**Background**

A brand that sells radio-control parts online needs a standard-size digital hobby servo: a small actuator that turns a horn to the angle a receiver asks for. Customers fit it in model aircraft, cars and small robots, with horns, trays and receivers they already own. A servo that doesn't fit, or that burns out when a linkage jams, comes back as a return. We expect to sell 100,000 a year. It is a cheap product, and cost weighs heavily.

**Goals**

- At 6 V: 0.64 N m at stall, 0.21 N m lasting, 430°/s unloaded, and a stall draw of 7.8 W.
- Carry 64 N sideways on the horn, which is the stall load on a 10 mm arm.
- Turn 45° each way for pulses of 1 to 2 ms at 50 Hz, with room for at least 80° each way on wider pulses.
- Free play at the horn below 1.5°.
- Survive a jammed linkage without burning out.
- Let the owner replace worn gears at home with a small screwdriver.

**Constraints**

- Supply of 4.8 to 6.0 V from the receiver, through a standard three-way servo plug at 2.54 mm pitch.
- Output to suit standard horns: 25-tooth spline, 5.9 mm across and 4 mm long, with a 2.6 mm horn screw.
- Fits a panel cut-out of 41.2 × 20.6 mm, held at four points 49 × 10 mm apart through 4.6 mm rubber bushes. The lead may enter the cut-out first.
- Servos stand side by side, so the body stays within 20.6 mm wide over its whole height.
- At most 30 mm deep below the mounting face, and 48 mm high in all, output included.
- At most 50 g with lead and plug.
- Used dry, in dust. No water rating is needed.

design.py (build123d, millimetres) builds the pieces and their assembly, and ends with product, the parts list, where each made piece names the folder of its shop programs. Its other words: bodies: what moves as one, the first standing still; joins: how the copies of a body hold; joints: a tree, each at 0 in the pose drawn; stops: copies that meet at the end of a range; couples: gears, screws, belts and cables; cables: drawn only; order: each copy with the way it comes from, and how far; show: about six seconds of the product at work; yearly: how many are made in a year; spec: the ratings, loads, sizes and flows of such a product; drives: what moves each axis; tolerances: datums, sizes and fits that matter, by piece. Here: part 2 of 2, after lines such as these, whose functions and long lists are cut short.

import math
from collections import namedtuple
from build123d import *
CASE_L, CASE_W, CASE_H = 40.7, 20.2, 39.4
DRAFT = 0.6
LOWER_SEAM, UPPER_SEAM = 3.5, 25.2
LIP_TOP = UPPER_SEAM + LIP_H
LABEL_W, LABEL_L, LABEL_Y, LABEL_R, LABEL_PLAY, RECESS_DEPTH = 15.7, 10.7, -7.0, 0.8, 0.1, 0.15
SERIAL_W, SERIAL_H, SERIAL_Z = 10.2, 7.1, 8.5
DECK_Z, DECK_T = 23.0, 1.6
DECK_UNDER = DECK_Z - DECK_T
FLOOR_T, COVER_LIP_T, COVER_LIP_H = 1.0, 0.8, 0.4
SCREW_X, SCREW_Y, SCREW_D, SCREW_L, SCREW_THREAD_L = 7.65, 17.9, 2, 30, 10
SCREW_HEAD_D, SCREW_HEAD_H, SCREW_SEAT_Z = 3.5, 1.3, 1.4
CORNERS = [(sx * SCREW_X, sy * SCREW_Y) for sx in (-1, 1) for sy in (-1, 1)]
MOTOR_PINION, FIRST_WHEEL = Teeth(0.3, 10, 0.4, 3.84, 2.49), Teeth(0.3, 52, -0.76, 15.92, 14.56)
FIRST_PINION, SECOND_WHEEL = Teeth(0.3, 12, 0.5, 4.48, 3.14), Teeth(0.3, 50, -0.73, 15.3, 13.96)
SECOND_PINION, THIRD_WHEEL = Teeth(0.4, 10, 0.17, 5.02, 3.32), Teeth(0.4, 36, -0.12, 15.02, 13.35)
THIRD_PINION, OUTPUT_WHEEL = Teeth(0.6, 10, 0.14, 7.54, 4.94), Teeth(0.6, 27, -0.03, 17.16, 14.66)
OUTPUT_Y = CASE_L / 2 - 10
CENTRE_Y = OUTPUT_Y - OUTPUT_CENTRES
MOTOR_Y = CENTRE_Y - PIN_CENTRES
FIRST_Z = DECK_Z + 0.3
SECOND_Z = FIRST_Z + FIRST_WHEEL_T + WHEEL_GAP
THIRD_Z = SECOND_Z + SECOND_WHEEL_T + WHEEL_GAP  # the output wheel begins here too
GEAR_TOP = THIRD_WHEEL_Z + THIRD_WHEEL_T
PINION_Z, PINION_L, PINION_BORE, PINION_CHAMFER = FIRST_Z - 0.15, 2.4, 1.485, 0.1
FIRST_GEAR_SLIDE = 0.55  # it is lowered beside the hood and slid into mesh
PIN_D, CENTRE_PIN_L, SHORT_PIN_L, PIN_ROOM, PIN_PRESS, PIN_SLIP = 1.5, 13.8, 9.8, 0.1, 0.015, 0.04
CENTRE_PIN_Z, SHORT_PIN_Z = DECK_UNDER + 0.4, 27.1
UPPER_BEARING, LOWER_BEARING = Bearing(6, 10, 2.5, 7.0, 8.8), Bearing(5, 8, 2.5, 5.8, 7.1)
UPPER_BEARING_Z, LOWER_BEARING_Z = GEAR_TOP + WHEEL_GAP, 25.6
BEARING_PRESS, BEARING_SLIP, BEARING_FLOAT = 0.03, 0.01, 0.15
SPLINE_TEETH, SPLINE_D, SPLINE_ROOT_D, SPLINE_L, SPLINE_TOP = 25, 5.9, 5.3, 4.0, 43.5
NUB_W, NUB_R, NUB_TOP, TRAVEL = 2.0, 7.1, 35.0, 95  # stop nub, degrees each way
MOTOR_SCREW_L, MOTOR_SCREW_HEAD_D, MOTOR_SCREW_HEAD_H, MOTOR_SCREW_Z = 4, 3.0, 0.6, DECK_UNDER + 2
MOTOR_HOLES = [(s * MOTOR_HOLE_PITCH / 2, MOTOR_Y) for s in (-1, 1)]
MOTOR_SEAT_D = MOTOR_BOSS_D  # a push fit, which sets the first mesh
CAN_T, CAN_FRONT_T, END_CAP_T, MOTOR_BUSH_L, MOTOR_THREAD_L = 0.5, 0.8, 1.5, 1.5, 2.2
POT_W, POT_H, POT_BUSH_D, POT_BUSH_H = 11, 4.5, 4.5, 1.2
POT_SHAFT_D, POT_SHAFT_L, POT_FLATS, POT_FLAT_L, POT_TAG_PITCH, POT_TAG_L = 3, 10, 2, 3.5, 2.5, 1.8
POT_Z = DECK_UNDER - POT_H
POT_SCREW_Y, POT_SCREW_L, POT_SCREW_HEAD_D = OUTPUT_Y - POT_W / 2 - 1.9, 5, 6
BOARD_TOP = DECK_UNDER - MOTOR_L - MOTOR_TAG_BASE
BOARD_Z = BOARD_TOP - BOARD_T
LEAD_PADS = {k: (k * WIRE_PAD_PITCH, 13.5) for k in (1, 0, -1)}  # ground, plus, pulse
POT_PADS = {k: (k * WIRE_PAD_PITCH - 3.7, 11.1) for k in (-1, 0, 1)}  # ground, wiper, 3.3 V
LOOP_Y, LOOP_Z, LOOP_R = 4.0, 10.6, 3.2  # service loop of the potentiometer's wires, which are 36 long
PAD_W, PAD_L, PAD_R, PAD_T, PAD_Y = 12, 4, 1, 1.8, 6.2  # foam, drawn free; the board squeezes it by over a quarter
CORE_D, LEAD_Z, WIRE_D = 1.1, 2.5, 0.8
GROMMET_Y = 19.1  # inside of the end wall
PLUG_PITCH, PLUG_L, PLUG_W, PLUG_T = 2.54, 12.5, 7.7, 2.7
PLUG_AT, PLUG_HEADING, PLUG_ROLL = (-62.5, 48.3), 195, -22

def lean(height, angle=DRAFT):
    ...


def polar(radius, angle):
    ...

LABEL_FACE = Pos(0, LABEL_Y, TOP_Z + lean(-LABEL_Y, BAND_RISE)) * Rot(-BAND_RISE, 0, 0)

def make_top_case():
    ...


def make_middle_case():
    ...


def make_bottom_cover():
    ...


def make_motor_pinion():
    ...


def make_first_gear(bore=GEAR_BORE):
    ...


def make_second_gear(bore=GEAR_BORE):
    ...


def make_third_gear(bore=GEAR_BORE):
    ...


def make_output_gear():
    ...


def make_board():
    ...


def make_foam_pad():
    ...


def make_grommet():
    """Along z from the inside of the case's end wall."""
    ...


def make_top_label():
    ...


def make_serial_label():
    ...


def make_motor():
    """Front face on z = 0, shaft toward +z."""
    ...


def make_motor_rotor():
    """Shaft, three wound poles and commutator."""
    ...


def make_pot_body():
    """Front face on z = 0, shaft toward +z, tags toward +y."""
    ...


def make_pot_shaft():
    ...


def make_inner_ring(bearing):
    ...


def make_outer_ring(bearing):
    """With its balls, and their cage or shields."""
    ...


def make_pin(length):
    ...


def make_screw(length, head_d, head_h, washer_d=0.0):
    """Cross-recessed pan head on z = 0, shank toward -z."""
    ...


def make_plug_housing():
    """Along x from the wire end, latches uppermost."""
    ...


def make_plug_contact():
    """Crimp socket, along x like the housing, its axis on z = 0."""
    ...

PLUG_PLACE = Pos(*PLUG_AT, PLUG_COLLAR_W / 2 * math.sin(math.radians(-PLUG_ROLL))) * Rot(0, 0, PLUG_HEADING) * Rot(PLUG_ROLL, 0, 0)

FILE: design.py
SERIAL_PLACE = Pos(0, lean(UPPER_SEAM - SERIAL_Z) - CASE_L / 2, SERIAL_Z) * Rot(90 + DRAFT, 0, 0)
GROMMET_PLACE = Pos(0, GROMMET_Y, LEAD_Z) * Rot(90, 180, 0)

# The red core's way from the grommet to the plug: x, y, z, and the ribbon's roll (0 flat, 90 on edge with brown uppermost)
LEAD_WAY = [
    (0, 25.8, LEAD_Z, 0), (-2, 28.8, 2.8, 35), (-6.5, 29.6, 3.4, 75), (-13, 29.8, 5.0, 90), (-22, 27.8, 5.7, 90), (-31.9, 23.9, 5.7, 90),
    (-40.5, 18.4, 5.5, 90), (-45.9, 11.3, 5.5, 90), (-46.7, 3.6, 5.5, 90), (-41.3, -2.6, 5.5, 90), (-32.9, -3.3, 5.6, 90), (-25, 2.7, 5.6, 90),
    (-22.3, 12.5, 4.9, 90), (-25.8, 21.7, 2.7, 90), (-33.3, 27.7, 1.8, 90), (-41.8, 29.1, 1.8, 90), (-52.1, 26.1, 1.8, 90), (-58.5, 18.5, 1.8, 90),
    (-59.5, 8.1, 1.8, 90), (-53.4, 0.1, 1.8, 90), (-45.5, -1.2, 1.8, 90), (-32.5, 2.5, 1.8, 90), (-24.9, 7.6, 1.8, 90), (-18.5, 17.4, 1.8, 90),
    (-16.9, 26.1, 1.8, 90), (-19, 37.6, 1.8, 90), (-26.8, 47.1, 1.8, 90), (-37.2, 52.1, 1.8, 85), (-46.2, 53.1, 1.9, 65),
]


def lead_core(k, finish):
    """One core from its pad to its contact: k is 1 for brown, 0 for red, -1 for orange."""
    spots = [Vector(way[:3]) for way in LEAD_WAY]
    mouth = (PLUG_PLACE * Pos(0, -k * PLUG_PITCH, PLUG_T / 2)).position
    into = (PLUG_PLACE * Pos(1, -k * PLUG_PITCH, PLUG_T / 2)).position - mouth
    under_board = BOARD_Z - CORE_D / 2 - 0.05
    through = [["frame", [*LEAD_PADS[k], under_board], [0, 1, 0]], ["frame", [k * CORE_D, GROMMET_Y - 0.5, LEAD_Z], [0, 1, 0]]]
    for i, (spot, way) in enumerate(zip(spots, LEAD_WAY)):
        ahead = spots[i + 1] if i + 1 < len(spots) else spot + Vector(-8, -1, 0)
        heading = ((ahead - spot).normalized() + (spot - spots[i - 1]).normalized()).normalized() if i else Vector(0, 1, 0)
        roll = math.radians(way[3])
        across = heading.cross(Vector(0, 0, 1)).normalized() * math.cos(roll) + Vector(0, 0, math.sin(roll))
        through.append(["frame", list(spot + across * k * CORE_D), list(heading)])
    through += [["frame", list(mouth), list(into)], ["frame", list(mouth + into * 2.5), list(into)]]
    return {"d": CORE_D, "finish": finish, "through": through}


def pot_wire(k, finish):
    """From its pad, through the service loop, to its tag."""
    (pad_x, pad_y), tag_x, tag_y = POT_PADS[k], k * POT_TAG_PITCH, OUTPUT_Y + POT_W / 2 + POT_TAG_L - 0.6
    low, high = LOOP_Z - LOOP_R, LOOP_Z + LOOP_R
    way = [([pad_x, pad_y, BOARD_TOP], [0, 0, 1]), ([pad_x, pad_y, low - LOOP_R], [0, 0, 1]), ([pad_x, pad_y - LOOP_R, low], [0, -1, 0]), ([pad_x, LOOP_Y, low], [0, -1, 0]),
           ([pad_x, LOOP_Y - LOOP_R, LOOP_Z], [0, 0, 1]), ([pad_x, LOOP_Y, high], [0, 1, 0]), ([tag_x, tag_y - LOOP_R, high], [0, 1, 0]),
           ([tag_x, tag_y, high + LOOP_R], [0, 0, 1]), ([tag_x, tag_y, POT_Z + 1], [0, 0, 1])]
    return {"d": WIRE_D, "finish": finish, "through": [["frame", spot, heading] for spot, heading in way]}


if __name__ == "__main__":
    case_screw = make_screw(SCREW_L, SCREW_HEAD_D, SCREW_HEAD_H)
    motor_screw = make_screw(MOTOR_SCREW_L, MOTOR_SCREW_HEAD_D, MOTOR_SCREW_HEAD_H)
    contact = make_plug_contact()
    assembly = Compound(children=[
        Location((0, 0, 0)) * make_middle_case(),  # Middle case-1
        Location((0, 0, 0)) * make_top_case(),  # Top case-1
        Location((0, 0, 0)) * make_bottom_cover(),  # Bottom cover-1
        *[Location((x, y, SCREW_SEAT_Z), (180, 0, 0)) * case_screw for x, y in CORNERS],  # Case screw
        Location((0, MOTOR_Y, DECK_UNDER)) * make_motor(),  # Motor-1
        Location((0, MOTOR_Y, DECK_UNDER)) * make_motor_rotor(),  # Motor rotor-1
        *[Location((x, y, MOTOR_SCREW_Z)) * motor_screw for x, y in MOTOR_HOLES],  # Motor screw
        Location((0, MOTOR_Y, PINION_Z), (0, 0, 90)) * make_motor_pinion(),  # Motor pinion-1
        Location((0, CENTRE_Y, FIRST_Z)) * make_first_gear(),  # First gear-1
        Location((0, MOTOR_Y, SECOND_Z)) * make_second_gear(),  # Second gear-1
        Location((0, CENTRE_Y, THIRD_Z)) * make_third_gear(),  # Third gear-1
        Location((0, OUTPUT_Y, LOWER_BEARING_Z)) * make_output_gear(),  # Output gear-1
        Location((0, CENTRE_Y, CENTRE_PIN_Z)) * make_pin(CENTRE_PIN_L),  # Centre pin-1
        Location((0, MOTOR_Y, SHORT_PIN_Z)) * make_pin(SHORT_PIN_L),  # Short pin-1
        Location((0, OUTPUT_Y, UPPER_BEARING_Z)) * make_inner_ring(UPPER_BEARING),  # Upper bearing inner ring-1
        Location((0, OUTPUT_Y, UPPER_BEARING_Z)) * make_outer_ring(UPPER_BEARING),  # Upper bearing outer ring-1
        Location((0, OUTPUT_Y, LOWER_BEARING_Z)) * make_inner_ring(LOWER_BEARING),  # Lower bearing inner ring-1
        Location((0, OUTPUT_Y, LOWER_BEARING_Z)) * make_outer_ring(LOWER_BEARING),  # Lower bearing outer ring-1
        Location((0, OUTPUT_Y, DECK_UNDER)) * make_pot_body(),  # Potentiometer-1
        Location((0, OUTPUT_Y, DECK_UNDER)) * make_pot_shaft(),  # Potentiometer shaft-1
        Location((0, POT_SCREW_Y, POT_Z), (180, 0, 0)) * make_screw(POT_SCREW_L, SCREW_HEAD_D, 1.6, POT_SCREW_HEAD_D),  # Potentiometer screw-1
        Location((0, 0, BOARD_Z)) * make_board(),  # Control board-1
        Location((0, PAD_Y, FLOOR_T)) * make_foam_pad(),  # Foam pad-1
        GROMMET_PLACE * make_grommet(),  # Grommet-1
        LABEL_FACE * Pos(0, 0, -RECESS_DEPTH) * make_top_label(),  # Top label-1
        SERIAL_PLACE * make_serial_label(),  # Serial label-1
        PLUG_PLACE * make_plug_housing(),  # Plug housing-1
        *[PLUG_PLACE * Pos(0, k * PLUG_PITCH, PLUG_T / 2) * contact for k in (-1, 0, 1)],  # Plug contact
    ])


def thread(length, pitch, start=0.0):
    return [{"male": True, "d": SCREW_D, "pitch": pitch, "from": [0, 0, -start], "to": [0, 0, -length]}]


def hinge(name, y, **more):
    return {"name": name, "type": "hinge", "on": "frame", "moves": name, "at": [0, y, DECK_Z], "axis": [0, 0, 1], **more}


def mesh(follows, drive, pinion, wheel, between):
    return {"follows": follows, "drive": drive, "ratio": -wheel.count / pinion.count, "between": between}


def held(y, z, d, band, **more):
    return {"at": [0, y, z], "d": d, "size": [-band, band], **more}


SEAT_POSITION = 0.12
MOTOR = "brushed DC motor 17 x 18, three-pole, 6 V, 15400 rpm, stall 4.7 mN m at 1.42 A"
POTENTIOMETER = "servo potentiometer 11 mm, 5k linear, 220 deg, 3 mm shaft with two flats and 0.3 end play"
UPPER, LOWER = "ball bearing MR106 6 x 10 x 2.5, open", "ball bearing MR85ZZ 5 x 8 x 2.5"
CASE_BLACK, GEAR_BLACK, GEAR_WHITE = "#2b2b2d plastic", "#18181a plastic", "#eeeeea plastic"
ABOVE, BELOW = [0, 0, 1], [0, 0, -1]
STALL_TORQUE = 0.64  # N m at 6 V

product = {
    "name": "Standard digital hobby servo",
    "yearly": 100000,
    # Teeth and pins carry a film of grease, which is not listed
    # Each part of a bought unit stands under its main material; balls and shields go with the outer rings
    "pieces": {
        "Top case": {"folder": "top_case", "material": "PBT-GF30", "finish": CASE_BLACK},
        "Middle case": {"folder": "middle_case", "material": "PBT-GF30", "finish": CASE_BLACK},
        "Bottom cover": {"folder": "bottom_cover", "material": "PBT-GF30", "finish": CASE_BLACK},
        "Motor pinion": {"folder": "motor_pinion", "material": "brass C360", "finish": "brass"},
        "First gear": {"folder": "first_gear", "material": "acetal (POM)", "finish": GEAR_WHITE},
        "Second gear": {"folder": "second_gear", "material": "PA6-GF30", "finish": GEAR_WHITE},
        "Third gear": {"folder": "third_gear", "material": "PA6-GF30", "finish": GEAR_BLACK},
        "Output gear": {"folder": "output_gear", "material": "PA6-GF30", "finish": GEAR_BLACK},
        "Control board": {"folder": "control_board", "material": "FR4", "finish": "green"},
        "Foam pad": {"folder": "foam_pad", "material": "foam", "finish": "dark grey foam"},
        "Grommet": {"folder": "grommet", "material": "rubber EPDM", "finish": "black rubber"},
        "Top label": {"folder": "top_label", "material": "PET", "finish": "#f59a28 plastic"},
        "Serial label": {"folder": "serial_label", "material": "PET", "finish": "white plastic"},
        "Motor": {"bought": MOTOR, "material": "steel", "finish": "zinc steel", "grams": 10.5,
                  "threads": [{"male": False, "d": SCREW_D, "pitch": 0.4, "from": [x, 0, 0], "to": [x, 0, -MOTOR_THREAD_L]} for x, _ in MOTOR_HOLES]},
        "Motor rotor": {"bought": MOTOR, "material": "steel", "finish": "steel", "grams": 4.5},
        "Potentiometer": {"bought": POTENTIOMETER, "material": "PBT-GF30", "finish": "black plastic", "grams": 1.3},
        "Potentiometer shaft": {"bought": POTENTIOMETER, "material": "PBT-GF30", "finish": "black plastic", "grams": 0.2},
        "Upper bearing inner ring": {"bought": UPPER, "material": "bearing steel 100Cr6", "finish": "steel", "grams": 0.2},
        "Upper bearing outer ring": {"bought": UPPER, "material": "bearing steel 100Cr6", "finish": "steel", "grams": 0.4},
        "Lower bearing inner ring": {"bought": LOWER, "material": "bearing steel 100Cr6", "finish": "steel", "grams": 0.1},
        "Lower bearing outer ring": {"bought": LOWER, "material": "bearing steel 100Cr6", "finish": "steel", "grams": 0.3},
        "Centre pin": {"bought": "needle roller NRA 1.5 x 13.8, hardened and ground, DIN 5402-3", "material": "bearing steel 100Cr6", "finish": "steel", "grams": 0.19},
        "Short pin": {"bought": "needle roller NRA 1.5 x 9.8, hardened and ground, DIN 5402-3", "material": "bearing steel 100Cr6", "finish": "steel", "grams": 0.14},
        "Case screw": {"bought": "thread-forming screw for plastics 2 x 30, small pan head, cross recess", "material": "steel", "finish": "nickel", "grams": 0.75,
                       "threads": thread(SCREW_L, -0.6, SCREW_L - SCREW_THREAD_L)},
        "Motor screw": {"bought": "low pan head screw M2 x 4, cross recess, JCIS 10-70 type 1, with locking patch", "material": "steel", "finish": "nickel", "grams": 0.13,
                        "threads": thread(MOTOR_SCREW_L, 0.4)},
        "Potentiometer screw": {"bought": "thread-forming screw for plastics 2 x 5, washer head, cross recess", "material": "steel", "finish": "nickel", "grams": 0.25,
                                "threads": thread(POT_SCREW_L, -0.6)},
        "Plug housing": {"bought": "JR servo plug housing, 3 ways, 2.54 pitch", "material": "PA6", "finish": "#323335 plastic", "grams": 0.2},
        "Plug contact": {"bought": "crimp socket contact 2.54, gold-flashed, 3 A", "material": "phosphor bronze", "finish": "gold", "grams": 0.06},
    },
    "bodies": {
        "frame": ["Middle case-1"],
        "output": ["Output gear-1", "Upper bearing inner ring-1", "Lower bearing outer ring-1", "Potentiometer shaft-1"],
        "third gear": ["Third gear-1"],
        "second gear": ["Second gear-1"],
        "first gear": ["First gear-1"],
        "rotor": ["Motor rotor-1", "Motor pinion-1"],
    },
    "joins": [
        ["Motor pinion-1", "Motor rotor-1", "press"],
        ["Short pin-1", "Middle case-1", "press"],
        ["Upper bearing outer ring-1", "Top case-1", "press"],
        ["Lower bearing outer ring-1", "Output gear-1", "press"],
        ["Potentiometer shaft-1", "Output gear-1", "press"],  # on four ribs; the shaft's own end play is twice the gear's float
        ["Control board-1", "Motor-1", "solder"],
        ["Foam pad-1", "Bottom cover-1", "glue"],  # pad and labels are self-adhesive
        ["Top label-1", "Top case-1", "glue"],
        ["Serial label-1", "Middle case-1", "glue"],
        *[[f"Plug contact-{n}", "Plug housing-1", "snap"] for n in (1, 2, 3)],
    ],
    "joints": [
        hinge("output", OUTPUT_Y, range=[-TRAVEL, TRAVEL]),  # from stop to stop; the controller commands 90 each way at most
        hinge("third gear", CENTRE_Y),
        hinge("second gear", MOTOR_Y),
        hinge("first gear", CENTRE_Y),
        hinge("rotor", MOTOR_Y),
    ],
    "stops": [{"joint": "output", "at": side * TRAVEL, "between": ["Output gear-1", "Top case-1"]} for side in (-1, 1)],
    "couples": [
        mesh("third gear", "output", THIRD_PINION, OUTPUT_WHEEL, ["Third gear-1", "Output gear-1"]),
        mesh("second gear", "third gear", SECOND_PINION, THIRD_WHEEL, ["Second gear-1", "Third gear-1"]),
        mesh("first gear", "second gear", FIRST_PINION, SECOND_WHEEL, ["First gear-1", "Second gear-1"]),
        mesh("rotor", "first gear", MOTOR_PINION, FIRST_WHEEL, ["Motor pinion-1", "First gear-1"]),
    ],
    # Behind 0.35 ohm of lead, plug, fuse, bridge and shunt the motor stalls at 1.3 A: 4.3 mN m x 211 x 0.7 = 0.64 N m, a third of it for long; 60 degrees take 0.14 s
    "drives": [{"joint": "output", "by": ["Motor-1", "Motor rotor-1"], "rated": 0.21, "peak": STALL_TORQUE, "speed": 430, "brake": False}],
    # Rail 1: 4.8 to 6 V, 1.3 A at stall, from the receiver by the red and brown cores (26 AWG) to J1, and through the 2 A fuse F1 to the H-bridge.
    # Rail 2: 3.3 V, 10 mA, from the regulator U2; it feeds the controller U1 and the potentiometer.
    # Motor: the H-bridge Q1 to Q4 (5 A), by its own tags in the board. It drives, brakes or coasts; its two sides are interlocked, with a dead time.
    # Sensors: the potentiometer, by three wires to RV1, and the motor current, from the shunt R11, each on an analogue input of U1, which also senses its own temperature.
    # Command: pulses by the orange core to U1, 1 to 2 ms for 45 degrees each way. A hobby servo has no holding brake, fan or stop button.
    # U1 is loaded through its test pad with the position loop, which cuts the current back to 0.45 A after 2 s of stall and lowers its limit as the servo heats up; that program is no part of this design
    "cables": [
        lead_core(1, "#4a3028 plastic"), lead_core(0, "#d81e1e plastic"), lead_core(-1, "#f0702a plastic"),
        pot_wire(-1, "black plastic"), pot_wire(0, "yellow plastic"), pot_wire(1, "red plastic"),
    ],
    # The grommet is threaded on the lead, and lead and wires are soldered, on the bench; the board hangs aside on its wires while the potentiometer is screwed in.
    "order": [
        {"put": ["Middle case-1"]},
        {"group": "motor", "steps": [
            {"put": ["Motor-1", "Motor rotor-1"]},
            {"put": ["Motor pinion-1"], "from": ABOVE, "travel": 6}]},
        {"put": ["@motor"], "from": BELOW, "travel": 28},
        {"put": ["Motor screw-1", "Motor screw-2"], "from": ABOVE, "travel": 12},
        # the gears go in one at a time, each greased on its teeth and pin
        {"put": ["First gear-1"], "path": [[0, FIRST_GEAR_SLIDE, 0], [0, 0, 12]]},
        {"put": ["Centre pin-1", "Short pin-1"], "from": ABOVE, "travel": 14},
        {"put": ["Second gear-1"], "from": ABOVE, "travel": 14},
        {"group": "output", "steps": [
            {"put": ["Output gear-1"]},
            {"put": ["Lower bearing outer ring-1", "Lower bearing inner ring-1"], "from": BELOW, "travel": 6}]},
        {"put": ["@output"], "from": ABOVE, "travel": 14},
        {"put": ["Third gear-1"], "from": ABOVE, "travel": 18},
        {"group": "top", "steps": [
            {"put": ["Top case-1"]},
            {"put": ["Upper bearing inner ring-1", "Upper bearing outer ring-1"], "from": BELOW, "travel": 16}]},
        {"put": ["@top"], "from": ABOVE, "travel": 22},
        # the servo now stands on its spline; the potentiometer, set to neutral and guided by the post, is pushed home by the middle of its back
        {"put": ["Potentiometer-1", "Potentiometer shaft-1"], "from": BELOW, "travel": 32},
        {"put": ["Potentiometer screw-1"], "from": BELOW, "travel": 22},
        {"put": ["Control board-1"], "from": BELOW, "travel": 8},
        {"put": ["Grommet-1"], "from": BELOW, "travel": 8},
        {"group": "cover", "steps": [
            {"put": ["Bottom cover-1"]},
            {"put": ["Foam pad-1"], "from": ABOVE, "travel": 6}]},
        {"put": ["@cover"], "from": BELOW, "travel": 8},
        {"put": [f"Case screw-{n}" for n in (1, 2, 3, 4)], "from": BELOW, "travel": 34},
        {"put": ["Top label-1"], "from": ABOVE, "travel": 10},
        {"put": ["Serial label-1"], "from": [0, -1, 0], "travel": 10},
        {"group": "plug", "steps": [
            {"put": ["Plug housing-1"]},
            {"put": [f"Plug contact-{n}" for n in (1, 2, 3)], "from": [*polar(-1, math.radians(PLUG_HEADING)), 0], "travel": 14}]},
        {"put": ["@plug"], "from": ABOVE, "travel": 10},
    ],
    "show": [
        {"move": {"output": 45}, "seconds": 0.8},
        {"move": {"output": -45}, "seconds": 1.2},
        {"move": {"output": 90}, "seconds": 1.4},
        {"move": {"output": -90}, "seconds": 1.8},
        {"move": {"output": 0}, "seconds": 1.0},
    ],
    # Seats and sockets are held close to the centre pin, and their core pins are lapped to the middle of the band
    "tolerances": {
        "Middle case": {
            "datums": [[CASE_W / 2 - 1, 0, LIP_TOP], [0, CENTRE_Y, DECK_Z - 0.5], [0, OUTPUT_Y + (LOWER_BEARING.bore - BEARING_SLIP) / 2, LOWER_BEARING_Z + 1]],
            "features": [held(CENTRE_Y, DECK_Z - 0.5, PIN_D + PIN_SLIP, 0.035), held(MOTOR_Y, SHORT_PIN_Z + 1, PIN_D - PIN_PRESS, 0.035, position=SEAT_POSITION),
                         held(MOTOR_Y, DECK_Z - 0.5, MOTOR_SEAT_D, 0.04, position=SEAT_POSITION),
                         held(OUTPUT_Y, LOWER_BEARING_Z + 1, LOWER_BEARING.bore - BEARING_SLIP, 0.04, position=SEAT_POSITION)]},
        "Top case": {
            "datums": [[CASE_W / 2 - 1, 0, LIP_TOP], [0, CENTRE_Y, GEAR_TOP - 1], [0, OUTPUT_Y, UPPER_BEARING_Z + 1]],
            "features": [held(CENTRE_Y, GEAR_TOP - 1, PIN_D, 0.035), held(MOTOR_Y, GEAR_TOP + 1, PIN_D, 0.035, position=SEAT_POSITION),
                         held(OUTPUT_Y, UPPER_BEARING_Z + 1, UPPER_BEARING.outside - BEARING_PRESS, 0.05, position=SEAT_POSITION)]},
        "Output gear": {
            "features": [held(0, 1, LOWER_BEARING.outside - BEARING_PRESS, 0.05),
                         held(0, UPPER_BEARING_Z - LOWER_BEARING_Z + 1, UPPER_BEARING.bore - BEARING_SLIP, 0.045)]},
        "Motor pinion": {"features": [held(0, PINION_L / 2, PINION_BORE, 0.003)]},  # its press fit alone carries the drive
    },
    # 42 g includes about 3 g of lead and wires; 7.8 W is drawn at stall
    "spec": {"grams": 42, "volts": 6, "watts": 7.8, "loads": [
        {"joint": "output", "newton_metres": STALL_TORQUE},
        {"on": "Output gear-1", "newtons": 64, "way": [1, 0, 0], "at": [0, OUTPUT_Y, SPLINE_TOP - 1]}]},  # stall on a 10 mm horn
}
